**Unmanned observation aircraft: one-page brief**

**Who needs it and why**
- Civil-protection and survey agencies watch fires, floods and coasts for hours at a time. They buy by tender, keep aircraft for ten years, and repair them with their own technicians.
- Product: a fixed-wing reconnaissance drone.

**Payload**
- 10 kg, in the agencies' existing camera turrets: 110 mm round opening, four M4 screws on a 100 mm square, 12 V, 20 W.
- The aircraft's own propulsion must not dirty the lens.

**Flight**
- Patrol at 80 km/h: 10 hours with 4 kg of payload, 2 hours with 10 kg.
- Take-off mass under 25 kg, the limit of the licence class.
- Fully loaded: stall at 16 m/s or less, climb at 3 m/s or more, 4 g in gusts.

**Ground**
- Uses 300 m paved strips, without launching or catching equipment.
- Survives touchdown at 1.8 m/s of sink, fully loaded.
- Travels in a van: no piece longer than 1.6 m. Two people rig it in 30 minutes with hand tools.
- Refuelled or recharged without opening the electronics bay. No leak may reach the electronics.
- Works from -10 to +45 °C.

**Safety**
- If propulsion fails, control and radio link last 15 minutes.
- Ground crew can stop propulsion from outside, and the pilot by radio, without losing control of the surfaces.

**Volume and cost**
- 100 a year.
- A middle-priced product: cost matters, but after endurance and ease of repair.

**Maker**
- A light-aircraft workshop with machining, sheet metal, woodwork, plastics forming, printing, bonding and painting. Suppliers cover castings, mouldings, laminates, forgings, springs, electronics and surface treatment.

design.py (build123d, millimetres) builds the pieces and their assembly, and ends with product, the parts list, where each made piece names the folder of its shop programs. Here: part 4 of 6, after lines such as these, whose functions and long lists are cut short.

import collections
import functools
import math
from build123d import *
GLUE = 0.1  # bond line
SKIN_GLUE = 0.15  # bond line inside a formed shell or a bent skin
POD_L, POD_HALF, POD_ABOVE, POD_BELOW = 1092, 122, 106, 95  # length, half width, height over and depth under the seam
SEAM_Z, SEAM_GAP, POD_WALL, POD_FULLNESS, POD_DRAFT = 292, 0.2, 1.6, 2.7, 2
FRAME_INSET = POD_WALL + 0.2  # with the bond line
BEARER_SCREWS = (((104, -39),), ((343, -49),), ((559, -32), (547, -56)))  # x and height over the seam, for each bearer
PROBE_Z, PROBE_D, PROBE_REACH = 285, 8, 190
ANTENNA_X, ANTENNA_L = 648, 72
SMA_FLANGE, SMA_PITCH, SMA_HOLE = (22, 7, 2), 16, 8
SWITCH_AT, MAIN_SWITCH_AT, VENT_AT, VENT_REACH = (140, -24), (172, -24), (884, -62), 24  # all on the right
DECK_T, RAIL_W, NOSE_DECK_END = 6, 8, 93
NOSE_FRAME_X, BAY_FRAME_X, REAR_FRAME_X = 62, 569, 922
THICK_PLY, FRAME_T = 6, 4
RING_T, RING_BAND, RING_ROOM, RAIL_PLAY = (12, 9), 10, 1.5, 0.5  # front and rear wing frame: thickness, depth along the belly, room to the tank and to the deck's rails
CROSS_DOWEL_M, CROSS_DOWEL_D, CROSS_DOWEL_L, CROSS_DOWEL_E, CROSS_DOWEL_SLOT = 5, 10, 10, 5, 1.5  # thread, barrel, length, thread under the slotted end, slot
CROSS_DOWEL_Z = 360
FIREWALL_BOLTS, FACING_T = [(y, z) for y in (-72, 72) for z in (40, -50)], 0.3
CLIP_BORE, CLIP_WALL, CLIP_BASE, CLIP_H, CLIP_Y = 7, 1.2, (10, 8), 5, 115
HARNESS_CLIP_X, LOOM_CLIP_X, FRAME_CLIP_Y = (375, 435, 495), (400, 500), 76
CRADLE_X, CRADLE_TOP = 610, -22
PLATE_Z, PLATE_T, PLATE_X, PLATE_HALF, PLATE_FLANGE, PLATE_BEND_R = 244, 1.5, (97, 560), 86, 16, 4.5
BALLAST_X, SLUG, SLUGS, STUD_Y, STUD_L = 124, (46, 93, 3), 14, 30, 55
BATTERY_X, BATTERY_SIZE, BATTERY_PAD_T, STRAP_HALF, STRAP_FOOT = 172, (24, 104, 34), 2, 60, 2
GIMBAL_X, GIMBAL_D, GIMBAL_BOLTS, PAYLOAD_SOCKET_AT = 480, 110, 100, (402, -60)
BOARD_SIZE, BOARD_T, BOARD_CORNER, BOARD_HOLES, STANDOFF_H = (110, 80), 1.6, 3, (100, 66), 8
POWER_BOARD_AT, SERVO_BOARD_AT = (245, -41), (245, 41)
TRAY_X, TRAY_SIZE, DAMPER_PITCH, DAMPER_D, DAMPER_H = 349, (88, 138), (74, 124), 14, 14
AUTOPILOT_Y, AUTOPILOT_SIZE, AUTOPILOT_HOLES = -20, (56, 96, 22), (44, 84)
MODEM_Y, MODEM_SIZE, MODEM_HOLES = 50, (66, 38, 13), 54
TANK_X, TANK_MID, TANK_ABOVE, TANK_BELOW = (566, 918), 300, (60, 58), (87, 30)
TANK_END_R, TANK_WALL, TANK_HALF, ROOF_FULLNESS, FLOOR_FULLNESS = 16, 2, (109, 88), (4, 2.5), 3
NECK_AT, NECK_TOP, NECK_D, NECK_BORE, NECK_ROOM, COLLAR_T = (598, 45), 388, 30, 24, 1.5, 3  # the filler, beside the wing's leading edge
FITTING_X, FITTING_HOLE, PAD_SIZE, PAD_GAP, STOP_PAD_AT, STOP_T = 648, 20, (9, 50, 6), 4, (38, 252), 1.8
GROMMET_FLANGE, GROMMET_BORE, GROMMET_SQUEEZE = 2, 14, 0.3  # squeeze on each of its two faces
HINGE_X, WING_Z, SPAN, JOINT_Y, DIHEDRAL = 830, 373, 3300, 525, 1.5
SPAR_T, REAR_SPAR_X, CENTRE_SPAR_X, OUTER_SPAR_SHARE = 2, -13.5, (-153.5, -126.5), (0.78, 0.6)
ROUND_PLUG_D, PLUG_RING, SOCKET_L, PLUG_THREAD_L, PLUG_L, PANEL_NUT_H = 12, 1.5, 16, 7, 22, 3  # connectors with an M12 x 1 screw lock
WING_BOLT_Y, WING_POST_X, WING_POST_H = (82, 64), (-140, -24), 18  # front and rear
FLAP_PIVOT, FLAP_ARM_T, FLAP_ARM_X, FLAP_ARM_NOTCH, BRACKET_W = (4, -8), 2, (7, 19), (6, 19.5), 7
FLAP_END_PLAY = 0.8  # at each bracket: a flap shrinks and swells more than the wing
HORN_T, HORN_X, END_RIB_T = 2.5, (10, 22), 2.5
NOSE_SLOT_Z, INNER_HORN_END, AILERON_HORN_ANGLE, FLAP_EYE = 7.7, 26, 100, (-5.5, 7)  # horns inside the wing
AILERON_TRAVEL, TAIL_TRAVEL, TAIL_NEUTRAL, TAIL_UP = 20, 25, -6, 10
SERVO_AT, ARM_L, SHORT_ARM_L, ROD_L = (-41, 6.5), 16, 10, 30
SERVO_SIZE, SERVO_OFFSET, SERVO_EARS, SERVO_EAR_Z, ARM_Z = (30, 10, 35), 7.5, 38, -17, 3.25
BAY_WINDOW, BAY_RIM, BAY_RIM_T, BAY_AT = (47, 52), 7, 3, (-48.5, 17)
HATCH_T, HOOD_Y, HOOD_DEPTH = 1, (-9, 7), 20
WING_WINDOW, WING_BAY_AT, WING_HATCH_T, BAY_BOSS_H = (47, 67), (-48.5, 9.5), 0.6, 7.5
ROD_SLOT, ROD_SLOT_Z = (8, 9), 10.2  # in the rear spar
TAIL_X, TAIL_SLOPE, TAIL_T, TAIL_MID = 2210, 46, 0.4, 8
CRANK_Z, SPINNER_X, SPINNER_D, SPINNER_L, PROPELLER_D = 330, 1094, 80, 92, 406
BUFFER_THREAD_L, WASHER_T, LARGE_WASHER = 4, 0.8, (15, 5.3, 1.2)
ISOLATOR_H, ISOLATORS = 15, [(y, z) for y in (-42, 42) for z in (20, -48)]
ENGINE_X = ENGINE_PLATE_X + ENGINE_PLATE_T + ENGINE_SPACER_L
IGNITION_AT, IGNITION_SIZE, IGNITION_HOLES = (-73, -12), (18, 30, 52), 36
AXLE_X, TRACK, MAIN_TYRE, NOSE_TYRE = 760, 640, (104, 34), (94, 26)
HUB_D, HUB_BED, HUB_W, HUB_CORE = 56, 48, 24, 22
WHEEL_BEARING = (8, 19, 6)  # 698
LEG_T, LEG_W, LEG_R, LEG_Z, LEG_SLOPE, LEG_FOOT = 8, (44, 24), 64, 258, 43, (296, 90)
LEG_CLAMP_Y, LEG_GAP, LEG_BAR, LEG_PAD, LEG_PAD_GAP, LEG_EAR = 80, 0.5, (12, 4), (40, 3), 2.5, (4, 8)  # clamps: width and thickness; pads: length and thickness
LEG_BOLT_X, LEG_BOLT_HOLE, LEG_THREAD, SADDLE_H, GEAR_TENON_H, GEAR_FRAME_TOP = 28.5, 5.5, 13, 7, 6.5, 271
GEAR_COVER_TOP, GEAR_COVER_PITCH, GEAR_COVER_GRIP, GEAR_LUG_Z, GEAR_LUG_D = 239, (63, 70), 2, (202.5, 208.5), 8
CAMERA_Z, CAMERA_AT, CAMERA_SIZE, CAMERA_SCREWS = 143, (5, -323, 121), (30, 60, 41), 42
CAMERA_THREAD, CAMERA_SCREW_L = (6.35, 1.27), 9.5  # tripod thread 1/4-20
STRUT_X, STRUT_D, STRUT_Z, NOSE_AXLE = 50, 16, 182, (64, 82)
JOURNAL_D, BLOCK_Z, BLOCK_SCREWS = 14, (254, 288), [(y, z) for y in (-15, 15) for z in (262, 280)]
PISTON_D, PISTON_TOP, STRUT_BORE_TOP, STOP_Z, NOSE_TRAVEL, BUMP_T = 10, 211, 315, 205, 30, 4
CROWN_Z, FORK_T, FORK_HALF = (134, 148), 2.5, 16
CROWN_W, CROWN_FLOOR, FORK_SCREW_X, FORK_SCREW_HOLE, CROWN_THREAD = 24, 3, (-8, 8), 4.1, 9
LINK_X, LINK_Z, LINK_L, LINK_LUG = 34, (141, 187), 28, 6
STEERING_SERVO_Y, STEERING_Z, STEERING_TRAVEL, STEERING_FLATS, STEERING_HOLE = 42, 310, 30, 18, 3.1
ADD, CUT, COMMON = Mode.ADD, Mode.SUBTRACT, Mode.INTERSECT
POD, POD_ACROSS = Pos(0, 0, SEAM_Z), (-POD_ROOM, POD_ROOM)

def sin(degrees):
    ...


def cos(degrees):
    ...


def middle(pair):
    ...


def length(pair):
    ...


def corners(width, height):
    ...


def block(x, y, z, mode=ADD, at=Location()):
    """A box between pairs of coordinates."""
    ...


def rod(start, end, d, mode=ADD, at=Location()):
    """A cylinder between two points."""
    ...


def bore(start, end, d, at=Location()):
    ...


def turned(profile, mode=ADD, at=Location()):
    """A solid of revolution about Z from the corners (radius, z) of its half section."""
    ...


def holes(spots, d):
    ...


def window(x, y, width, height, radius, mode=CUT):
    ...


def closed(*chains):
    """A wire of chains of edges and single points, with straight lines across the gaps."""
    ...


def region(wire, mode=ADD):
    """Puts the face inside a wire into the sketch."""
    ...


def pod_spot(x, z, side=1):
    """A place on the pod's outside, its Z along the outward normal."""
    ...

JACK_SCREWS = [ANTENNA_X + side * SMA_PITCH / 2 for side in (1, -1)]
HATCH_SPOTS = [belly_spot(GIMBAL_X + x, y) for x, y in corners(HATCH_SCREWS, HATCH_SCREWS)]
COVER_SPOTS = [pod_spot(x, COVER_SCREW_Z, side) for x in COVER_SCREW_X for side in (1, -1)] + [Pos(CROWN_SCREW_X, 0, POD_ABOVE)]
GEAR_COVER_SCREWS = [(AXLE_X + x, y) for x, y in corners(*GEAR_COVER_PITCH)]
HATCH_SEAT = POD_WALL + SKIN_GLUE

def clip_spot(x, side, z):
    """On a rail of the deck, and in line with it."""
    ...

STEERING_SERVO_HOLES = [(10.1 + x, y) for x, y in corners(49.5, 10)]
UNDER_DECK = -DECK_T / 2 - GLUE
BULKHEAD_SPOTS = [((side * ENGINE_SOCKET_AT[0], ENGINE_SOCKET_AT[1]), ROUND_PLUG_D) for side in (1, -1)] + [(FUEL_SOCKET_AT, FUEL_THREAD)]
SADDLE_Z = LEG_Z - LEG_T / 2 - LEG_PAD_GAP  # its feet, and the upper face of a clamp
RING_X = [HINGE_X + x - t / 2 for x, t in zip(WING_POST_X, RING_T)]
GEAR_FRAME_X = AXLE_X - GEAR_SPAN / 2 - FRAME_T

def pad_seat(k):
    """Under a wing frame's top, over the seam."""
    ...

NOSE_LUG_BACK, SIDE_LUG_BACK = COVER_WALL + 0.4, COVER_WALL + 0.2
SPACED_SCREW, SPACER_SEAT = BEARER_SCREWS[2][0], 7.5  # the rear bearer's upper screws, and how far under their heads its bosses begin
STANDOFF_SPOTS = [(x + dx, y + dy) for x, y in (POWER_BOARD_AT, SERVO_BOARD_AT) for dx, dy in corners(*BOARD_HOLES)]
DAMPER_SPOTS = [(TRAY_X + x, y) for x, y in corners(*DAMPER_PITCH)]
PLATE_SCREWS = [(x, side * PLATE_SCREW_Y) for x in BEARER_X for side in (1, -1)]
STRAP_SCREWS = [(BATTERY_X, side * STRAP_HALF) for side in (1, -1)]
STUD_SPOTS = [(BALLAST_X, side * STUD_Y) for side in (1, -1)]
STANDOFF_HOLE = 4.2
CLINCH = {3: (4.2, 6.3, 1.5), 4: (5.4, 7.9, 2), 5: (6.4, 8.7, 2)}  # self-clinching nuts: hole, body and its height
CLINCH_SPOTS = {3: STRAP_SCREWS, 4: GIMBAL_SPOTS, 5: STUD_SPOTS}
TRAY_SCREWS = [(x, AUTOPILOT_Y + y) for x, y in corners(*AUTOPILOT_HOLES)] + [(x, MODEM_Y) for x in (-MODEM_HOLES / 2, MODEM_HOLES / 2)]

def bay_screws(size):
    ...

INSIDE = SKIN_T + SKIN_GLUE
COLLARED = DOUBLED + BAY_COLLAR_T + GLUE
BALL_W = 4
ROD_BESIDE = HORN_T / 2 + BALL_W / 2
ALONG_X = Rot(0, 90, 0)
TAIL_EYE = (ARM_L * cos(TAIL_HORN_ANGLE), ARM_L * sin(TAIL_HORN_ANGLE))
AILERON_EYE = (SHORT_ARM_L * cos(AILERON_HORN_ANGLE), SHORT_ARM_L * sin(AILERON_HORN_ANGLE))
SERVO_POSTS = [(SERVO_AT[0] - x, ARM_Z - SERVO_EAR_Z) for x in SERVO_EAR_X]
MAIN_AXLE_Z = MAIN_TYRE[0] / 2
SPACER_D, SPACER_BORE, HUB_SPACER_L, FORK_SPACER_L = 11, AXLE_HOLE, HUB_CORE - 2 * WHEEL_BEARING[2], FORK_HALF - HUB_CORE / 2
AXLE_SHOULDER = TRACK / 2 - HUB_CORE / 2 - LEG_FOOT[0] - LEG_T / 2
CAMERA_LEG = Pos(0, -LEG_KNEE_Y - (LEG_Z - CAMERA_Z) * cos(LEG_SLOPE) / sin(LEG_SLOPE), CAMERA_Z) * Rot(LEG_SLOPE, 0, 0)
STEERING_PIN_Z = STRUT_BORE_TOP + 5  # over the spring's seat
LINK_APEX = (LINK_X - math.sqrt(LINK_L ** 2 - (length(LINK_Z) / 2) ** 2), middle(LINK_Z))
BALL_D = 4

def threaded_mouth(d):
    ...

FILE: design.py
def make_round_socket():
    """Its body is bonded in under Z = 0, and its threaded mouth stands out."""
    with BuildPart() as socket:
        turned([(0, -SOCKET_L), (ROUND_PLUG_D / 2, -SOCKET_L), *threaded_mouth(ROUND_PLUG_D)])
    return socket.part


def make_socket_cap():
    """Screws onto the payload socket while no payload is fitted."""
    r, floor = ROUND_PLUG_D / 2, PLUG_THREAD_L + 0.6
    with BuildPart() as cap:
        turned([(0, floor), (r, floor), (r, 0), (r + PLUG_RING, 0), (r + PLUG_RING, floor + PLUG_RING), (0, floor + PLUG_RING)])
    return cap.part


PANEL_GRIP, PANEL_TAIL = THICK_PLY + PANEL_NUT_H, 12


def panel_socket(d):
    """Its flange lies on the rear frame's front, and its nut on the other side, up to Z = 0."""
    flange, tail = -PANEL_GRIP - 2, -PANEL_GRIP - PANEL_TAIL
    with BuildPart() as socket:
        turned([(0, tail), (d / 2 - 2, tail), (d / 2 - 1, flange), (d / 2 + 2, flange), (d / 2 + 2, -PANEL_GRIP), (d / 2, -PANEL_GRIP), *threaded_mouth(d)])
    return socket.part


def round_plug(d):
    """Keyed. Its ring screws onto the socket and locks it, and its back shell grips the lead; they are drawn as one"""
    floor = PLUG_THREAD_L + 0.6
    with BuildPart() as plug:
        turned([(0, 1.6), (d / 2 - 2.1, 1.6), (d / 2 - 2.1, floor), (d / 2, floor), (d / 2, 0), (d / 2 + PLUG_RING, 0), (d / 2 + PLUG_RING, 10), (d / 2 - 0.5, 10),
                (d / 2 - 0.5, PLUG_L - 5), (d / 2 - 2, PLUG_L), (0, PLUG_L)])
    return plug.part


def make_cable_clip():
    """Bonded by its base; the leads snap in from above and lie along its X."""
    with BuildPart() as clip:
        with BuildSketch(Plane.YZ):
            with Locations((0, CLIP_H)):
                Circle(CLIP_BORE / 2 + CLIP_WALL)
            Rectangle(CLIP_BASE[1], 2, align=(Align.CENTER, Align.MIN))
            holes([(0, CLIP_H)], CLIP_BORE)
            window(0, CLIP_H + CLIP_BORE / 2, 2, CLIP_BORE, 0.1)
        extrude(amount=CLIP_BASE[0] / 2, both=True)
    return clip.part


def make_cross_dowel_barrel():
    with BuildPart() as barrel:
        Cylinder(CROSS_DOWEL_D / 2, CROSS_DOWEL_L, align=(Align.CENTER, Align.CENTER, Align.MAX))
        chamfer(barrel.edges().filter_by(GeomType.CIRCLE), 0.5)
        with Locations(Location((0, 0, -CROSS_DOWEL_E), (0, 90, 0))):  # the cross thread
            Cylinder(CROSS_DOWEL_M / 2, 2 * CROSS_DOWEL_D, mode=Mode.SUBTRACT)
        Box(2 * CROSS_DOWEL_D, CROSS_DOWEL_SLOT, 2 * CROSS_DOWEL_SLOT, mode=Mode.SUBTRACT)  # the slot shows which way the thread runs
    return barrel.part


def make_pitot_probe():
    with BuildPart() as probe:
        turned([(0.8, -PROBE_REACH), (2, -PROBE_REACH), (PROBE_D / 2, 10 - PROBE_REACH), (PROBE_D / 2, 20), (0, 20), (0, 12 - PROBE_REACH), (0.8, 12 - PROBE_REACH)])
        for y in (-2.2, 2.2):
            rod((0, y, 19), (0, y, 23), 2.5)
    return probe.part


def make_antenna():
    with BuildPart() as antenna:
        turned([(3.175, 0), (5, 0), (5, -8), (6.5, -9), (6.5, -26), (4, -30), (3.2, 2 - ANTENNA_L), (2, -ANTENNA_L), (0, -ANTENNA_L), (0, -7), (3.175, -7)])
    return antenna.part


def make_antenna_socket():
    """SMA flange jack, 1/4-36. Its flange lies under Z = 0; with its lead, it comes out from below."""
    with BuildPart() as socket:
        with BuildSketch():
            RectangleRounded(*SMA_FLANGE[:2], 3)
            holes([(x - ANTENNA_X, 0) for x in JACK_SCREWS], 2.5)
        extrude(amount=-SMA_FLANGE[2])
        rod((0, 0, -6 - SMA_FLANGE[2]), (0, 0, 12), 6.35)
    return socket.part


def make_gps_antenna():
    with BuildPart() as antenna:
        with BuildSketch():
            RectangleRounded(34, 34, 4)
        extrude(amount=-7)
    return antenna.part


def toggle_switch():
    with BuildPart() as switch:
        block((-6.5, 6.5), (-4, 4), (-POD_WALL - 0.3 - 11, -POD_WALL - 0.3))
        turned([(0, -3), (3, -3), (3, 6), (1.3, 6), (1.7, 14), (0, 15)])
    return switch.part


def make_ignition_switch():
    return toggle_switch()


def make_main_switch():
    return toggle_switch()


def unit_box(size, spots=(), depth=5):
    """A housing that stands on Z = 0, with tapped M3 holes in its base."""
    with BuildPart() as box:
        with BuildSketch():
            RectangleRounded(*size[:2], 3)
        extrude(amount=size[2])
        chamfer(box.edges().group_by(Axis.Z)[-1], 1)
        for x, y in spots:
            bore((x, y, 0), (x, y, depth), 3)
    return box.part


AUTOPILOT_SCREWS = corners(*AUTOPILOT_HOLES)
MODEM_SCREWS = [(x, 0) for x in (-MODEM_HOLES / 2, MODEM_HOLES / 2)]
IGNITION_SCREWS = [(x, 0) for x in (-IGNITION_HOLES / 2, IGNITION_HOLES / 2)]


def make_autopilot():
    return unit_box(AUTOPILOT_SIZE, AUTOPILOT_SCREWS)


def make_modem():
    return unit_box(MODEM_SIZE, MODEM_SCREWS)


def make_ignition_module():
    return unit_box(IGNITION_SIZE[::-1], IGNITION_SCREWS)


def make_battery():
    return unit_box(BATTERY_SIZE)


def make_camera():
    deep, wide, high = CAMERA_SIZE
    with BuildPart() as camera:
        with Locations((0, 0, high / 2)):
            Box(deep, wide, high)
        fillet(camera.edges(), 3)
        turned([(0, 0), (10, 0), (10, 5), (7, 5), (7, 4), (0, 4.5)], at=Pos(1 - deep / 2, -14, high - 15) * Rot(0, -90, 0))
        bore((0, 0, 0), (0, 0, 8), CAMERA_THREAD[0])
    return camera.part


def make_camera_screw():
    return screw(CAMERA_THREAD[0], CAMERA_SCREW_L, 11.1, 3.4, 4, True)


GROMMET_END, NIPPLE_END, NIPPLE_Z = -TANK_WALL - 4, 16, GROMMET_FLANGE + 3


def make_tank_grommet():
    """Drawn free: between the tank's roof and the fitting's stem it is squeezed by 18 %."""
    inner, groove = GROMMET_BORE / 2, FITTING_HOLE / 2 + GROMMET_SQUEEZE
    with BuildPart() as grommet:
        turned([(inner, GROMMET_FLANGE), (13, GROMMET_FLANGE), (13, 0), (groove, 0), (groove, -TANK_WALL), (11.5, -TANK_WALL), (9.5, GROMMET_END), (inner, GROMMET_END)])
    return grommet.part


def make_tank_fitting():
    """A barbed stem, with barbed nipples to either side for feed and vent; a float in it shuts the vent when fuel reaches it."""
    stem, top = GROMMET_BORE / 2 + GROMMET_SQUEEZE, 2 * NIPPLE_Z - GROMMET_FLANGE
    with BuildPart() as fitting:
        turned([(0, GROMMET_END - 4), (stem - 0.5, GROMMET_END - 4), (stem + 0.7, GROMMET_END), (stem, GROMMET_END), (stem, GROMMET_FLANGE), (9, GROMMET_FLANGE), (9, top), (0, top)])
        for side in (1, -1):
            turned([(0, 8), (1.7, 8), (1.7, NIPPLE_END - 3), (2.1, NIPPLE_END - 3), (1.5, NIPPLE_END), (0, NIPPLE_END)], at=Pos(0, 0, NIPPLE_Z) * Rot(side * 90, 0, 0))
    return fitting.part


VENT_BARB = (16, -POD_WALL - 5.3)


def make_vent_valve():
    """Shut until the tank has 30 mbar, where the fuel in the hose could press with 12: it cannot siphon. It lets air in at 5 mbar.
    Its nut holds it in the shell; its barb points along X, and its outlet stands clear of the skin."""
    back, (end, z) = -POD_WALL - 0.3, VENT_BARB
    with BuildPart() as valve:
        turned([(0, back - 10), (6, back - 10), (6, back), (3, back), (3, 6), (2, 6), (2, VENT_REACH), (1.25, VENT_REACH), (1.25, 0), (0, 0)])
        turned([(0, 5), (1.7, 5), (1.7, end - 3), (2.1, end - 3), (1.5, end), (0, end)], at=Pos(0, 0, z) * ALONG_X)
    return valve.part


def make_filler_cap():
    """Its lever swells the rubber plug under the neck's lip, and folds flat; it is drawn free"""
    with BuildPart() as cap:
        turned([(0, -10), (NECK_BORE / 2 - 1, -10), (NECK_BORE / 2 + GROMMET_SQUEEZE, -8), (NECK_BORE / 2 + GROMMET_SQUEEZE, 0), (NECK_D / 2, 0), (NECK_D / 2, 2), (NECK_D / 2 - 1, 3), (0, 3)])
        block((-11, 11), (-3, 3), (3, 5))
    return cap.part


def buffer(d, high, thread):
    with BuildPart() as part:
        rod((0, 0, 0), (0, 0, high), d)
        bore((0, 0, 0), (0, 0, BUFFER_THREAD_L), thread)
        bore((0, 0, high - BUFFER_THREAD_L), (0, 0, high), thread)
    return part.part


def make_isolator():
    return buffer(15, ISOLATOR_H, 4)


def make_damper():
    """A hollow bulb. On four of 1 N/mm the tray's 0.2 kg swing at 22 Hz, and get under a tenth of the engine's 80 to 142 Hz."""
    radius, end = DAMPER_D / 2, BUFFER_THREAD_L
    half = [(1.5, 0), (radius - 2, 0), (radius - 2, end - 1), (radius, DAMPER_H / 2 - 1)], [(radius - 1, DAMPER_H / 2 - 0.5), (radius - 3, end), (1.5, end)]
    with BuildPart() as damper:
        turned(half[0] + [(r, DAMPER_H - z) for r, z in (half[0] + half[1])[3::-1] + half[1][::-1]] + half[1])
    return damper.part


# Standard parts

def screw(d, long, head_d, head_h, key, domed):
    with BuildPart() as part:
        with BuildSketch(Plane.XZ):
            if domed:
                head = [Edge.make_three_point_arc((head_d / 2, 0.15 * head_h), (0.39 * head_d, 0.66 * head_h), (0.22 * head_d, head_h))]
            else:
                head = [Edge.make_line((head_d / 2, 0.9 * head_h), (0.46 * head_d, head_h))]
            region(closed((0, -long), (0.38 * d, -long), (d / 2, 0.12 * d - long), (d / 2, 0), (head_d / 2, 0), head, (0, head_h)))
        revolve(axis=Axis.Z)
        with BuildSketch(Plane.XY.offset(head_h)):
            RegularPolygon(key / 2, 6, major_radius=False)
        extrude(amount=-0.55 * head_h, mode=CUT)
    return part.part


def make_button_screw(d, long):
    return screw(d, long, min(1.9 * d, 14), 0.55 * d, {3: 2, 4: 2.5, 5: 3, 8: 5}[d], True)


def make_cap_screw(d, long):
    return screw(d, long, {2: 3.8, 3: 5.5, 4: 7, 5: 8.5}[d], d, {2: 1.5, 3: 2.5, 4: 3, 5: 4}[d], False)


def make_tapping_screw(d, long):
    head_d, head_h = 1.9 * d, 0.83 * d
    with BuildPart() as part:
        turned([(0, -long), (0.1 * d, -long), (d / 2, 0.8 * d - long), (d / 2, 0), (head_d / 2, 0), (head_d / 2, 0.58 * head_h), (0.33 * head_d, head_h), (0, head_h)])
        with BuildSketch(Plane.XY.offset(head_h)):
            Rectangle(d, 0.25 * d)
            Rectangle(0.25 * d, d)
        extrude(amount=-0.5 * head_h, mode=CUT)
    return part.part


def make_nut(d, flats, high, collar=0):
    with BuildPart() as nut:
        with BuildSketch():
            RegularPolygon(flats / 2, 6, major_radius=False)
        extrude(amount=high)
        if collar:
            turned([(0, high), (0.47 * flats, high), (0.4 * flats, high + collar), (0, high + collar)])
        bore((0, 0, 0), (0, 0, high + collar), d)
    return nut.part


def make_pin(d, long):
    with BuildPart() as pin:
        turned([(0, 0), (d / 2 - 0.3, 0), (d / 2, 0.3), (d / 2, long - 0.3), (d / 2 - 0.3, long), (0, long)])
    return pin.part


def make_set_screw(d, long):
    with BuildPart() as part:
        rod((0, 0, 0), (0, 0, -long), d)
        with BuildSketch():
            RegularPolygon(d / 4, 6, major_radius=False)
        extrude(amount=-2, mode=CUT)
    return part.part

def flanged_sleeve(bore_d, outer, long, flange, flange_t):
    """The flange stands on Z = 0 and the sleeve hangs under it."""
    with BuildPart() as sleeve:
        turned([(bore_d / 2, flange_t), (flange / 2, flange_t), (flange / 2, 0), (outer / 2, 0), (outer / 2, flange_t - long), (bore_d / 2, flange_t - long)])
    return sleeve.part


def make_insert(d, long):
    with BuildPart() as insert:
        turned([(d / 2, 0), (d / 2 + 0.5, 0), (d / 2 + 0.5, -long), (d / 2, -long)])
    return insert.part


def make_clinch_nut(d):
    """Its body stands on Z = 0, and its shank hangs under it."""
    hole, body, high = CLINCH[d]
    return flanged_sleeve(d, hole, high + 0.9, body, high)


def make_stud():
    with BuildPart() as stud:
        rod((0, 0, 0), (0, 0, -STUD_L), 5)
    return stud.part


def make_standoff():
    with BuildPart() as standoff:
        turned([(1.5, 0), (STANDOFF_HOLE / 2, 0), (STANDOFF_HOLE / 2, STANDOFF_H), (1.5, STANDOFF_H)])
    return standoff.part


# Where each copy stands, what it belongs to, and when it goes in

places, bodies = {}, {"airframe": []}
joins, joints, loops, drives, cables, groups = [], [], [], [], [], []
SIDES = {"right": 1, "left": -1}
UP, DOWN, AFT, AHEAD = Vector(0, 0, 1), Vector(0, 0, -1), Vector(1, 0, 0), Vector(-1, 0, 0)
FLIP = Rot(0, 180, 0)


def put(piece, at, body="airframe"):
    places.setdefault(piece, []).append(at)
    name = f"{piece}-{len(places[piece])}"
    bodies.setdefault(body, []).append(name)
    return name


def place_of(name):
    piece, _, number = name.rpartition("-")
    return places[piece][int(number) - 1]


def facing(origin, z, x=None):
    return Location(Plane(Vector(origin), x_dir=x, z_dir=z))


def hand(side, at):
    """A place on the right, or its mirror image on the left."""
    plane = Plane(at)
    origin, x, z = (Vector(v.X, side * v.Y, v.Z) for v in (plane.origin, plane.x_dir, plane.z_dir))
    return facing(origin, z, x)


def numbers(vector):
    return [round(v, 4) for v in vector]


def step(names, way=None, travel=30):
    names = [names] if isinstance(names, str) else list(names)
    return {"put": names, "from": numbers(way), "travel": travel} if way else {"put": names}


def led(name, *moves):
    """It comes in by several straight moves, listed from its place outward."""
    return {"put": [name], "path": [numbers(move) for move in moves]}


def driven(*names, travel=25):
    """Screws, pins and nuts go in along their own axes."""
    ways = {}
    for name in names:
        ways.setdefault(tuple(numbers(Plane(place_of(name)).z_dir)), []).append(name)
    return [step(same, Vector(way), travel) for way, same in ways.items()]


def group(name, steps):
    groups.append({"group": name, "steps": steps})
    return "@" + name


def join(how, base, *others):
    joins.extend([other, base, how] for other in others)


def hinge(name, on, moves, at, axis, travel=None, **more):
    joints.append({"name": name, "type": "hinge", "on": on, "moves": moves, "at": numbers(at), "axis": numbers(axis), **({"range": list(travel)} if travel else {}), **more})


def flat(point):
    return Vector(point[0], 0, point[1])


def heading(vector):
    return math.degrees(math.atan2(vector.Z, vector.X))


def linkage(name, at, servo, tip, eye, travel, swing, rating, case, arm_piece, snaps=False):
    """A servo arm, and a push rod from its tip to the eye of a horn. at() places things from a frame whose XZ is their plane.
    Where no driver reaches the arm, the rod snaps onto a ball stud."""
    way, beside, out = (eye - tip).normalized(), Vector(0, -ROD_BESIDE, 0), Vector(0, -1, 0)
    arm = put(arm_piece, at(facing(servo, out, tip - servo)), f"{name} servo arm")
    link = put("Push rod", at(facing((tip + eye) / 2 + beside + way * ROD_L / 2, way)), f"{name} rod")
    balls = [put(piece, at(facing(end + beside, out, way * sign)), f"{name} rod") for piece, end, sign in (("Ball socket" if snaps else "Ball link", tip, 1), ("Ball link", eye, -1))]
    at_tip = ("Ball stud", tip + beside) if snaps else ("Link screw", tip + beside + out * BALL_W / 2)
    screws = [put(piece, at(facing(seat, out)), body) for (piece, seat), body in ((at_tip, f"{name} servo arm"), (("Link screw", eye + beside + out * BALL_W / 2), name))]
    axis = Plane(at(Location())).y_dir
    hinge(f"{name} servo", "airframe", f"{name} servo arm", at(Pos(servo)).position, axis, travel)
    hinge(f"{name} rod", f"{name} servo arm", f"{name} rod", at(Pos(tip + beside)).position, axis, swing)  # the rod's ends are balls that turn in one plane
    loops.append({"between": [f"{name} rod", name], "at": numbers(at(Pos(eye + beside)).position), "axis": numbers(axis)})
    drives.append({"joint": f"{name} servo", "by": [case, arm], **rating})
    rod_group = group(f"{name} rod", [step(link), *(step(ball, -Plane(place_of(ball)).x_dir, 15) for ball in balls)])
    return step([case, arm]), step(rod_group, Plane(place_of(arm)).z_dir, 15), screws


def parallel_linkage(name, at, servo, pivot, crank, travel, rating, case, arm_piece="Servo arm"):
    """Arm and horn are equally long and stay parallel."""
    servo, pivot, crank = flat(servo), flat(pivot), flat(crank)
    motor, link, screws = linkage(name, at, servo, servo + crank, pivot + crank, travel, [-a for a in travel[::-1]], rating, case, arm_piece)
    return [motor, link, *driven(screws[0], travel=10)], screws[1]


THIN_SERVO, STEERING_SERVO = {"rated": 0.5, "peak": 1.1, "speed": 400}, {"rated": 1.0, "peak": 2.0, "speed": 300}
WING_ROD_L = math.hypot(*SERVO_AT)


def wing_crank(flap, down):
    """The tip of the servo's arm and the horn's eye, with the surface so many degrees down. A flap's servo turns about twice as far as the flap."""
    pivot, eye = (flat(FLAP_PIVOT), flat(FLAP_EYE)) if flap else (flat((0, 0)), flat(AILERON_EYE))
    eye = pivot + (eye - pivot).rotate(Axis.Y, down)
    reach = eye - flat(SERVO_AT)
    angle = heading(reach) + math.degrees(math.acos((SHORT_ARM_L ** 2 + reach.length ** 2 - WING_ROD_L ** 2) / (2 * SHORT_ARM_L * reach.length)))
    return flat(SERVO_AT) + flat((cos(angle), sin(angle))) * SHORT_ARM_L, eye


def wing_turns(flap, drawn, down):
    """How far the servo turns, and the rod on its arm, from the pose as drawn."""
    (arm_0, rod_0), (arm_1, rod_1) = ((heading(tip - flat(SERVO_AT)), heading(eye - tip)) for tip, eye in (wing_crank(flap, drawn), wing_crank(flap, down)))
    return round(arm_0 - arm_1, 2), round(rod_0 - rod_1 - arm_0 + arm_1, 2)


def thin_servo(at, servo):
    return put("Servo case", at(facing((servo[0], ARM_Z, servo[1]), (0, -1, 0), AHEAD)))


def surface_with_ends(name, piece, horn_piece, moving, half, horn_way):
    """Gives the surface, the face that is uppermost, and the steps that build them."""
    def on_surface(what, y=0):
        return put(what, moving.location * Pos(0, y, 0), name)
    surface, lever = on_surface(piece), on_surface(horn_piece)
    ends = [on_surface("Flap arm", way * (half - FLAP_ARM_T / 2)) if "flap" in piece else on_surface("End rib", way * (half - END_RIB_T / 2)) for way in (1, -1)]
    join("glue", surface, lever, *ends)
    steps = [step(lever, horn_way, 35), *(step(end, moving.y_dir * way, 10) for end, way in zip(ends, (1, -1)))]
    spar = on_surface(f"{piece} spar")
    if "flap" in piece:
        join("glue", lever, spar)
        return surface, surface, [step(surface), steps[0], step(spar, moving.y_dir, 2 * half), *steps[1:]]
    upper = on_surface(f"{piece} upper skin")
    join("glue", upper, surface, spar, lever, *ends)
    join("glue", surface, spar)
    return surface, upper, [step(surface), step(spar, moving.z_dir), *steps, step(upper, moving.z_dir)]


def wing_control(name, side, bay, skin, piece, span, down, travel, collar=None):
    """A flap or aileron, worked inside the wing. Gives the frame that is bonded to the skin or its collar, and the steps that follow once the wing is closed."""
    flap = "flap" in piece
    pivot = FLAP_PIVOT if flap else (0, 0)
    swing = Pos(flat(pivot)) * Rot(0, down, 0) * Pos(-flat(pivot))
    fixed, moving, half = Plane(hand(side, bay)), Plane(hand(side, bay * swing)), length(span) / 2

    def at(local):
        return hand(side, bay * hand(-1, local))
    surface, upper, build = surface_with_ends(name, piece, "Flap horn" if flap else "Aileron horn", moving, half, moving.z_dir)
    centre, below = (fixed.location * Pos(flat(pivot))).position, -fixed.z_dir
    if flap:
        shoulder = half - FLAP_ARM_T - FLAP_END_PLAY
        brackets = [put("Flap bracket", fixed.location * Pos(0, way * (shoulder - BRACKET_W / 2), 0)) for way in (1, -1)]
        pins = [put("Flap pin", fixed.location * facing((pivot[0], way * (shoulder - BRACKET_W), pivot[1]), (0, way, 0))) for way in (1, -1)]
        join("glue", skin, *brackets)
        joins.extend([pin, bracket, "glue"] for pin, bracket in zip(pins, brackets))
        hinge(name, "airframe", name, centre, fixed.y_dir, travel)
        before, seals, after = [step(brackets, below)], [], driven(*pins, travel=12)
    else:
        band, film = put("Aileron hinge", fixed.location), put("Gap film", moving.location, name)
        join("glue", band, skin, surface)  # with silicone adhesive
        join("glue", upper, film)
        hinge(name, "airframe", name, centre, fixed.y_dir, travel, flexes=band)
        before, seals, after = [], [step(film, moving.z_dir, 15), step(band, below, 15)], []
    tip, eye = wing_crank(flap, down)
    turns, swings = zip(*(wing_turns(flap, down, down + end) for end in travel))
    motor, link, screws = linkage(name, at, flat(SERVO_AT), tip, eye, turns, swings[::-1], THIN_SERVO, thin_servo(at, SERVO_AT), "Short servo arm", True)
    frame = put("Centre servo frame" if collar else "Wing servo frame", at(Pos(*WING_BAY_AT, COLLARED if collar else INSIDE) * Rot(0, 0, 180 if side > 0 else 0)))
    join("glue", collar or skin, frame)
    hatch = put("Wing hatch", at(Pos(*WING_BAY_AT, -WING_HATCH_T)))
    ear_screws = [put("Servo screw", at(Pos(x, y, SERVO_AT[1] - 1) * FLIP)) for x, y in SERVO_POSTS]
    hatch_screws = [put("Hatch screw", at(Pos(WING_BAY_AT[0] + x, WING_BAY_AT[1] + y, -WING_HATCH_T) * FLIP)) for x, y in bay_screws(WING_WINDOW)]
    through_spar = (at(Pos(REAR_SPAR_X, 0, ROD_SLOT_Z)).position - at(Pos(tip)).position).normalized()
    servo = group(f"{name} servo", [motor, *driven(screws[0], travel=10)])
    up_and_onto_socket = {"put": [servo], "path": [numbers(Plane(place_of(screws[0])).z_dir * -BALL_D), numbers(below * 30)]}
    return frame, [*before, step(group(name, [*build, link, *driven(screws[1], travel=10), *seals]), through_spar, 60), *after, up_and_onto_socket,
                   *driven(*ear_screws, travel=15), step(hatch, below, 10), *driven(*hatch_screws, travel=12)]


def tail_control(name, side, bay, skin, span):
    """A ruddervator, worked from a servo under a hood. Gives the frame inside the skin, and the steps that follow."""
    down, travel = TAIL_NEUTRAL - TAIL_UP, (TAIL_UP - TAIL_TRAVEL, TAIL_UP + TAIL_TRAVEL)
    fixed, moving = Plane(hand(side, bay)), Plane(hand(side, bay * Rot(0, down, 0)))

    def at(local):
        return hand(side, bay * local)
    surface, _, build = surface_with_ends(name, "Ruddervator", "Horn", moving, length(span) / 2, -moving.z_dir)
    band = put("Tail hinge", fixed.location)
    join("glue", band, skin, surface)
    hinge(name, "airframe", name, fixed.origin, fixed.y_dir, travel, flexes=band)
    frame = put("Servo frame", at(Pos(*BAY_AT, TAIL_T + SKIN_GLUE)))
    join("glue", skin, frame)
    hatch = put("Servo hatch" if side > 0 else "Mirrored servo hatch", fixed.location)
    crank = flat(TAIL_EYE).rotate(Axis.Y, down)
    drive, horn_screw = parallel_linkage(name, at, SERVO_AT, (0, 0), (crank.X, crank.Z), travel, THIN_SERVO, thin_servo(at, SERVO_AT))
    ear_screws = [put("Servo screw", at(Pos(x, y, SERVO_AT[1] + 1))) for x, y in SERVO_POSTS]
    hatch_screws = [put("Hatch screw", at(Pos(BAY_AT[0] + x, BAY_AT[1] + y, -HATCH_T) * FLIP)) for x, y in bay_screws(BAY_WINDOW)]
    unit = group(f"{name} drive", drive + [step(hatch, -fixed.z_dir), *driven(*ear_screws, travel=10)])
    return frame, [step(band, -fixed.z_dir, 15), step(group(name, build), moving.x_dir, 40), step(unit, -fixed.z_dir), *driven(*hatch_screws, horn_screw, travel=12)]


def wheel(name, on, at, tyre_piece):
    """Hub, tyre and two bearings with a spacer between their inner rings."""
    axis, width = Plane(at).z_dir, WHEEL_BEARING[2]
    hub, rubber = put("Wheel hub", at, name), put(tyre_piece, at, name)
    seats = [at * Pos(0, 0, z) for z in (HUB_SPACER_L / 2, -HUB_SPACER_L / 2 - width)]
    bearings = [[put("Bearing outer ring", seat, name), put("Bearing inner ring", seat, on)] for seat in seats]
    spacer = put("Hub spacer", at * Pos(0, 0, -HUB_SPACER_L / 2), on)
    join("press", hub, rubber, *(rings[0] for rings in bearings))
    hinge(name, on, name, at.position, (0, -1, 0))
    return group(name, [step(hub), step(bearings[0], axis, 15), step(spacer, -axis, 15), step(bearings[1], -axis, 15), step(rubber, axis, 40)])


def with_inserts(name, base, spots, depth, piece="Insert"):
    """Brass inserts under screws that come from outside the shell. They are melted in, and their knurl is left off"""
    inserts = [put(piece, spot * Pos(0, 0, -depth)) for spot in spots]
    join("press", base, *inserts)
    return group(name, [step(base), *driven(*inserts, travel=10)])


def with_tee_nuts(name, base, spots):
    """Their prongs, which bite into the plywood, are left off"""
    nuts = [put("Tee nut", spot) for spot in spots]
    join("press", base, *nuts)
    return group(name, [step(base), *driven(*nuts, travel=10)])


def with_washers(piece, seats, travel=25):
    return driven(*(put("Washer", seat) for seat in seats), travel=travel) + driven(*(put(piece, seat * Pos(0, 0, WASHER_T)) for seat in seats), travel=travel)


def leg_clamp_at(side, z):
    return Pos(AXLE_X, side * LEG_CLAMP_Y, z)


def bearer_steps(k, *pads):
    """The rear bearer's upper screws pass through spacers."""
    piece = ("Front bearer", "Middle bearer", "Rear bearer")[k]
    spots = [(POD * pod_spot(x, z, side), (x, z) == SPACED_SCREW) for x, z in BEARER_SCREWS[k] for side in (1, -1)]
    beam, depth = put(piece, POD), POD_WALL + 0.5
    beam_group = with_inserts(piece.lower(), beam, [spot * Pos(0, 0, depth - SPACER_SEAT) if spaced else spot for spot, spaced in spots], depth)
    if pads:
        join("glue", beam, *pads)
        beam_group = group("tank stop", [step(beam_group), step(pads, AFT)])
    way_in = led(beam_group, UP * 80, AHEAD * 25, UP * 80) if pads else step(beam_group, UP, 130)
    return [way_in, *driven(*(put("Bearer screw" if spaced else "Shell screw", spot) for spot, spaced in spots), travel=16)]


BULKHEAD_WORDS = ("Generator", "Ignition", "Fuel")
BULKHEAD = [facing((REAR_FRAME_X + PANEL_GRIP, y, SEAM_Z + z), AFT) for (y, z), _ in BULKHEAD_SPOTS]
VENT_SPOT = Plane(POD * pod_spot(*VENT_AT))
VENT = facing(VENT_SPOT.origin, VENT_SPOT.z_dir, AHEAD - VENT_SPOT.z_dir * AHEAD.dot(VENT_SPOT.z_dir))


def lay_pod():
    """Lower shell, its frames, and what is screwed to its wall."""
    shell = put("Lower shell", POD)
    frames = [put(piece, POD * Pos(x, 0, 0)) for piece, x in (("Nose frame", NOSE_FRAME_X), ("Front cradle", CRADLE_X))]
    rear = put("Rear frame", POD * Pos(REAR_FRAME_X, 0, 0))
    belly = Pos(ANTENNA_X, 0, SEAM_Z - POD_BELOW)
    ring, pad = put("Hatch ring", POD), put("Antenna pad", belly * Pos(0, 0, HATCH_SEAT))
    ramp = put("Inlet ramp", POD)
    spacers = [put("Bearer spacer", POD * pod_spot(*SPACED_SCREW, side)) for side in (1, -1)]
    join("glue", shell, *frames, rear, ring, pad, ramp, *spacers)
    bulkhead = group("bulkhead", [
        step(with_tee_nuts("rear frame", rear, [facing((REAR_FRAME_X, y, SEAM_Z + z), AHEAD) for y, z in FIREWALL_BOLTS])),
        step([put(f"{word} socket", at) for word, at in zip(BULKHEAD_WORDS, BULKHEAD)], AHEAD),
        *driven(*(put(f"Panel nut M{d}", at * Pos(0, 0, -PANEL_NUT_H)) for at, (_, d) in zip(BULKHEAD, BULKHEAD_SPOTS)))])
    steps = [step(shell), step([*frames, pad, ramp], UP, 120), step(with_inserts("hatch ring", ring, [POD * spot for spot in HATCH_SPOTS], HATCH_SEAT + 0.4), UP, 120),
             step(bulkhead, UP, 120), *(step(spacer, -Plane(place_of(spacer)).z_dir) for spacer in spacers), *bearer_steps(0)]
    for piece, at in (("Ignition switch", POD * pod_spot(*SWITCH_AT)), ("Main switch", POD * pod_spot(*MAIN_SWITCH_AT)), ("Vent valve", VENT)):
        steps += [step(put(piece, at), -Plane(at).z_dir, 30), *driven(put("Switch nut", at), travel=30)]
    flange = belly * Pos(0, 0, -SMA_FLANGE[2])
    return steps + [step(put("Antenna socket", belly), DOWN), *driven(*(put("Hatch screw", flange * Pos(x - ANTENNA_X, 0, 0) * FLIP) for x in JACK_SCREWS), travel=12), step(put("Antenna", flange), DOWN, 15)]


def leg_pad(side, way):
    """Under the bow (-1) or over it (1)."""
    return put("Leg pad", leg_clamp_at(side, LEG_Z + way * (LEG_T + LEG_PAD_GAP) / 2 - LEG_PAD[1] / 2))


def lay_main_gear():
    """The bow goes up into the belly, and comes out again with its cover and four bolts off."""
    steps = [step(put("Main leg", Pos(AXLE_X, 0, 0) * Rot(0, 0, 90)), DOWN, 80)]
    for word, side in SIDES.items():
        under = leg_clamp_at(side, SADDLE_Z - LEG_BAR[1])
        clamp, pad = put("Leg clamp", under), leg_pad(side, -1)
        join("glue", clamp, pad)
        steps += [step(group(f"{word} leg clamp", [step(clamp), step(pad, UP)]), DOWN, 60), *driven(*(put("Leg bolt", under * Pos(way * LEG_BOLT_X, 0, 0) * FLIP) for way in (1, -1)), travel=60)]
    seats = [Pos(x, y, GEAR_LUG_Z[0] - GEAR_COVER_GRIP) * FLIP for x, y in GEAR_COVER_SCREWS]
    steps += [step(put("Gear cover", POD), DOWN, 50), *driven(*(put("Cowl screw", seat) for seat in seats), travel=12)]
    for word, side in SIDES.items():
        out = Vector(0, side, 0)
        axle = facing((AXLE_X, side * (LEG_FOOT[0] + LEG_T / 2), MAIN_AXLE_Z), out)
        steps += [*driven(put("Main axle", axle), put("Axle nut", axle * Pos(0, 0, -LEG_T) * FLIP)),
                  step(wheel(f"{word} wheel", "airframe", axle * Pos(0, 0, AXLE_SHOULDER + HUB_CORE / 2), "Main tyre"), out, 45),
                  *driven(put("Fork spacer", axle * Pos(0, 0, AXLE_SHOULDER + HUB_CORE))), *driven(put("Axle nut", axle * Pos(0, 0, AXLE_SHOULDER + HUB_CORE + FORK_SPACER_L)))]
    origin = Pos(AXLE_X, 0, 0)
    leg, seat, normal = origin * CAMERA_LEG, origin * Pos(*CAMERA_AT), Plane(CAMERA_LEG).z_dir
    bracket, strap = put("Camera bracket", origin), put("Camera strap", leg * Pos(0, 0, -LEG_T / 2) * FLIP)
    camera = group("camera", [step(bracket), step(put("Camera", seat), UP), *driven(put("Camera screw", seat * Pos(0, 0, -4) * FLIP))])
    return steps + [step(camera, normal), step(strap, -normal), *driven(*(put("Strap screw", leg * Pos(x, 0, -LEG_T / 2 - 3) * FLIP) for x in (-CAMERA_SCREWS / 2, CAMERA_SCREWS / 2)))]


def lay_nose_gear():
    axis, right = Pos(STRUT_X, 0, 0), Vector(0, 1, 0)
    steered, sliding = "nose steering", "nose fork"
    housing = put("Nose block", axis)
    bushes = [put("Strut bush", axis * Pos(0, 0, BLOCK_Z[1])), put("Strut bush", axis * Pos(0, 0, BLOCK_Z[0]) * FLIP)]
    join("press", housing, *bushes)
    block_screws = with_washers("Block screw", [facing((NOSE_FRAME_X + THICK_PLY, y, z), AFT) for y, z in BLOCK_SCREWS])
    crown, piston = put("Fork crown", axis, sliding), put("Nose piston", axis, sliding)
    legs = [put("Fork leg", axis * Pos(0, side * (FORK_HALF + FORK_T / 2), 0), sliding) for side in (1, -1)]
    bump = put("Bump ring", axis * Pos(0, 0, CROWN_Z[1]), sliding)
    join("press", crown, piston)
    join("glue", crown, bump)
    fork_screws = [put("Fork screw", axis * facing((x, side * (FORK_HALF + FORK_T), middle(CROWN_Z)), right * side), sliding) for x in FORK_SCREW_X for side in (1, -1)]
    hub = facing((NOSE_AXLE[0], 0, NOSE_AXLE[1]), right)
    spacers = [put("Fork spacer", hub * Pos(0, 0, z), sliding) for z in (HUB_CORE / 2, -FORK_HALF)]
    axle = [put("Nose axle", hub * Pos(0, 0, -FORK_HALF - FORK_T) * FLIP, sliding), put("Axle nut", hub * Pos(0, 0, FORK_HALF + FORK_T), sliding)]
    wheel_set = group("nose wheel set", [step(wheel("nose wheel", sliding, hub, "Nose tyre")), step(spacers[0], right), step(spacers[1], -right)])
    lower = group("nose fork", [step(crown), step(piston, UP), step(bump, UP, 70), step(legs[0], right), step(legs[1], -right), *driven(*fork_screws),
                                step(wheel_set, DOWN, 70), *driven(*axle, travel=50)])
    strut, collar, spring = put("Nose strut", axis, steered), put("Link collar", axis, steered), put("Nose spring", axis * Pos(0, 0, PISTON_TOP), steered)
    set_screw = put("Collar set screw", facing((STRUT_X + STRUT_D / 2 + 4, 0, LINK_Z[1]), AFT), steered)
    stop = put("Stop screw", facing((STRUT_X, STRUT_D / 2, STOP_Z), right), steered)
    foot, top, apex = Vector(LINK_X, 0, LINK_Z[0]), Vector(LINK_X, 0, LINK_Z[1]), Vector(LINK_APEX[0], 0, LINK_APEX[1])
    lower_link = put("Lower torque link", facing(foot, (apex - foot).cross(right), apex - foot), "lower torque link")
    upper_links = [put("Upper torque link", facing(top + right * side * (LINK_LUG / 2 + 1.55), (apex - top).cross(right), apex - top), "upper torque link") for side in (1, -1)]
    pins = [put("Link pin", facing(point - right * 6, right), body) for point, body in ((foot, sliding), (top, "upper torque link"), (apex, "upper torque link"))]
    join("press", crown, pins[0])
    for link in upper_links:
        join("press", link, *pins[1:])
    leg = group("nose leg", [step(strut), step(collar, DOWN), *driven(set_screw), step(spring, DOWN, 140), step(lower, DOWN, 60), *driven(stop),
                             step(lower_link, AHEAD), *driven(pins[0]), step(upper_links[0], right), step(upper_links[1], -right), *driven(*pins[1:])])
    hinge(steered, "airframe", steered, (STRUT_X, 0, STEERING_Z), DOWN, (-STEERING_TRAVEL, STEERING_TRAVEL))
    joints.append({"name": "nose suspension", "type": "slide", "on": steered, "moves": sliding, "at": [STRUT_X, 0, STRUT_Z], "axis": [0, 0, 1], "range": [0, NOSE_TRAVEL]})
    hinge("upper torque link", steered, "upper torque link", top, right, (0, 39))
    hinge("lower torque link", "upper torque link", "lower torque link", apex, right, (-78, 0))
    loops.append({"between": ["lower torque link", sliding], "at": numbers(foot), "axis": [0, 1, 0]})
    return [step(group("nose block", [step(housing), *driven(*bushes)]), UP, 60), *block_screws, step(leg, DOWN, 125)]


TANK_FITTING = Pos(FITTING_X, 0, TANK_MID + TANK_ABOVE[0])
FRAME_CLIP_Z = WING_Z - FRAME_INSET - CLIP_BASE[1] / 2


def wing_frame_step(k):
    """It is dropped in askew, and turned until its notches take the deck's rails."""
    piece, x = ("Front wing frame", "Rear gear frame")[k], RING_X[k] + RING_T[k] / 2
    frame, pad = put(piece, POD * Pos(RING_X[k], 0, 0)), put("Tank pad", POD * Pos(x, 0, pad_seat(k) - PAD_SIZE[2]))
    dowels = [put("Cross dowel", facing((x + CROSS_DOWEL_E, side * WING_BOLT_Y[k], CROSS_DOWEL_Z), AFT, UP)) for side in (1, -1)]
    join("glue", frame, pad, *dowels, "Deck-1", "Lower shell-1")
    return frame, step(group(piece.lower(), [step(frame), *driven(*dowels), step(pad, DOWN, 10)]), UP, 120) | {"turn": {"at": [x, 0, SEAM_Z], "axis": [0, 0, 1], "angle": 35}}


def lay_deck():
    """Deck with wing and gear frames, probe and steering."""
    deck, socket = put("Deck", POD), put("Probe socket", Pos(0, 0, PROBE_Z))
    join("glue", deck, socket, "Lower shell-1", "Nose frame-1", "Rear frame-1")
    probe = put("Pitot probe", facing((0, 0, PROBE_Z), AFT, UP))
    join("glue", socket, probe)
    (_, front_ring), (ring, rear_ring) = wing_frame_step(0), wing_frame_step(1)
    gear_frame, saddles = put("Front gear frame", POD * Pos(GEAR_FRAME_X, 0, 0)), []
    join("glue", "Lower shell-1", gear_frame)
    for word, side in SIDES.items():
        saddle, pad = put("Gear saddle", leg_clamp_at(side, SADDLE_Z)), leg_pad(side, 1)
        join("glue", saddle, pad, gear_frame, ring)
        saddles.append(led(group(f"{word} saddle", [step(saddle), step(pad, DOWN)]), AHEAD * 8, DOWN * 80))
    lugs = []
    for k, (x, y) in enumerate(GEAR_COVER_SCREWS):
        seat, way = Pos(x, y, GEAR_LUG_Z[0]), AFT if x > AXLE_X else AHEAD
        lug = put("Gear lug", facing(seat.position, UP, way))
        join("glue", ring if x > AXLE_X else gear_frame, lug)
        lugs.append(step(with_inserts(f"gear lug {k + 1}", lug, [seat * FLIP], 0, "Cowl insert"), -way, 10))
    over = [put("Cable clip", POD * clip_spot(x, 1, -UNDER_DECK)) for x in HARNESS_CLIP_X]
    under = [put("Cable clip", POD * clip_spot(x, side, UNDER_DECK) * FLIP) for x in LOOM_CLIP_X for side in (1, -1)]
    join("glue", deck, *over, *under)
    skeleton = group("deck", [step(deck), step([socket, *under], DOWN), step(over, UP), rear_ring, front_ring, *saddles, led(gear_frame, AHEAD * 8, DOWN * 90), *lugs])
    arm = put("Steering arm", Pos(STRUT_X, 0, 0), "nose steering")
    bolt = [put(piece, facing((STRUT_X, side * STEERING_FLATS / 2, STEERING_PIN_Z), (0, side, 0)), "nose steering") for piece, side in (("Steering pin", -1), ("Steering nut", 1))]
    insert = put("Small insert", Pos(STRUT_X - ARM_L, 0, STEERING_Z + HORN_T / 2), "nose steering")
    join("press", arm, insert)
    seat = Pos(STRUT_X, STEERING_SERVO_Y, SEAM_Z + DECK_T / 2)
    plane = facing((STRUT_X, 0, STEERING_Z), AFT, (0, -1, 0))
    drive, arm_screw = parallel_linkage("nose steering", lambda local: plane * local, (-STEERING_SERVO_Y, 0), (0, 0), (0, -ARM_L), (-STEERING_TRAVEL, STEERING_TRAVEL),
                                        STEERING_SERVO, put("Steering servo case", seat), "Steering servo arm")
    steps = [step(skeleton, UP, 120), step(probe, AHEAD), step(group("steering arm", [step(arm), *driven(insert)]), UP, 45), *driven(*bolt, travel=26), step(drive[0]["put"], UP, 50),
             *driven(*(put("Steering servo screw", seat * Pos(x, y, 2.5)) for x, y in STEERING_SERVO_HOLES), travel=30), *drive[1:], *driven(arm_screw, travel=12)]
    for k, spot in enumerate(COVER_SPOTS[:-1]):
        out = Plane(spot).z_dir
        lug = put("Nose lug" if k < 2 else "Side lug", POD * facing(spot.position, UP, (out.X, out.Y, 0)))
        join("glue", deck, lug)
        steps.append(step(with_inserts(f"cover lug {k + 1}", lug, [POD * spot], NOSE_LUG_BACK), UP))
    return steps


def lay_tank():
    """The upper shell closes the pod. The tank then slides in from the payload bay, and the rear bearer shuts it in."""
    frames = [put("Upper bay frame", POD * Pos(BAY_FRAME_X, 0, 0)), put("Upper bay frame", POD * Pos(BAY_FRAME_X + THICK_PLY, 0, 0) * Rot(0, 0, 180))]
    clips = [put("Cable clip", facing((BAY_FRAME_X - GLUE, side * FRAME_CLIP_Y, FRAME_CLIP_Z), AHEAD, (0, 1, 0))) for side in (1, -1)]
    shell, tank = put("Upper shell", POD), put("Fuel tank", Pos(0, 0, TANK_MID))
    join("glue", shell, *frames, "Deck-1", "Front wing frame-1", "Rear gear frame-1", "Rear frame-1")
    for frame, clip in zip(frames, clips):
        join("glue", frame, clip, "Deck-1")
    joins.extend([tank, cradle, "rests"] for cradle in ("Front cradle-1", "Rear gear frame-1"))  # the wing frames' pads press it into its cradles
    rear_pad = put("Tank pad", facing((REAR_FRAME_X, 0, SEAM_Z + 13), AHEAD, UP))
    join("glue", "Rear frame-1", rear_pad)
    stops = [put("Tank pad", facing((TANK_X[0] - PAD_GAP, side * STOP_PAD_AT[0], STOP_PAD_AT[1]), AFT, UP)) for side in (1, -1)]
    grommet, fitting, collar = put("Tank grommet", TANK_FITTING), put("Tank fitting", TANK_FITTING), put("Neck collar", Pos(*NECK_AT, WING_Z))
    join("press", grommet, tank, fitting)
    join("press", tank, collar)
    return [step(rear_pad, AHEAD), step(frames, UP, 90), step(clips, AHEAD), step(shell, UP, 100), led(tank, AHEAD * (length(TANK_X) + 8), UP * 180),
            step(grommet, UP), step(fitting, UP), step(collar, UP), *bearer_steps(1), *bearer_steps(2, *stops)]


PLATE_TOP = PLATE_Z + PLATE_T
TRAY_Z = PLATE_TOP + DAMPER_H
BOARD_Z = PLATE_Z + STANDOFF_H

def lay_avionics():
    tray = Pos(TRAY_X, 0, TRAY_Z)
    units = [put("Autopilot", tray * Pos(0, AUTOPILOT_Y, PLATE_T)), put("Modem", tray * Pos(0, MODEM_Y, PLATE_T))]
    tray_group = group("avionics tray", [step(put("Avionics tray", tray)), step(units, UP), *driven(*(put("Tray screw", tray * Pos(x, y, 0) * FLIP) for x, y in TRAY_SCREWS))])
    plate = put("Payload plate", Pos(0, 0, PLATE_Z) * Rot(0, 0, 90))
    standoffs = [put("Standoff", Pos(x, y, PLATE_Z)) for x, y in STANDOFF_SPOTS]
    nuts = [put(f"Clinch nut M{d}", Pos(x, y, PLATE_Z) * FLIP) for d, spots in CLINCH_SPOTS.items() for x, y in spots]
    join("press", plate, *standoffs, *nuts)  # self-clinching
    battery = Pos(BATTERY_X, 0, PLATE_TOP)
    pad, socket = put("Battery pad", battery), put("Harness socket", Pos(*PAYLOAD_SOCKET_AT, PLATE_TOP + GLUE + SOCKET_L))
    join("glue", plate, pad, socket)
    steps = [step(plate), step(standoffs + nuts, DOWN), step([put("Damper", Pos(x, y, PLATE_TOP)) for x, y in DAMPER_SPOTS], UP),
             *driven(*(put("Tray screw", Pos(x, y, PLATE_Z) * FLIP) for x, y in DAMPER_SPOTS)), step(tray_group, UP),
             *driven(*(put("Tray screw", Pos(x, y, TRAY_Z + PLATE_T)) for x, y in DAMPER_SPOTS)),
             step([pad, socket], UP), *driven(put("Socket cap", place_of(socket))), *driven(*(put("Ballast stud", Pos(x, y, PLATE_Z - 3 + STUD_L)) for x, y in STUD_SPOTS))]
    boards = [put("Power board", Pos(*POWER_BOARD_AT, BOARD_Z)), put("Servo board", Pos(*SERVO_BOARD_AT, BOARD_Z))]
    return [step(group("payload plate", steps), UP, 100), *driven(*(put("Plastic screw", Pos(x, y, PLATE_TOP)) for x, y in PLATE_SCREWS)),
            step(boards, UP, 80), *driven(*(put("Board screw", Pos(x, y, BOARD_Z + BOARD_T)) for x, y in STANDOFF_SPOTS)),
            step(put("Battery", battery * Pos(0, 0, BATTERY_PAD_T)), UP), step(put("Battery strap", battery), UP, 45),
            *driven(*(put("Board screw", Pos(x, y, PLATE_TOP + STRAP_FOOT)) for x, y in STRAP_SCREWS)),
            *(step(put("Ballast slug", Pos(BALLAST_X, 0, PLATE_TOP + k * SLUG[2])), UP, STUD_L) for k in range(SLUGS)),
            *driven(*(put("Ballast nut", Pos(x, y, PLATE_TOP + SLUGS * SLUG[2])) for x, y in STUD_SPOTS), travel=STUD_L)]


ENGINE = Pos(ENGINE_X, 0, CRANK_Z)
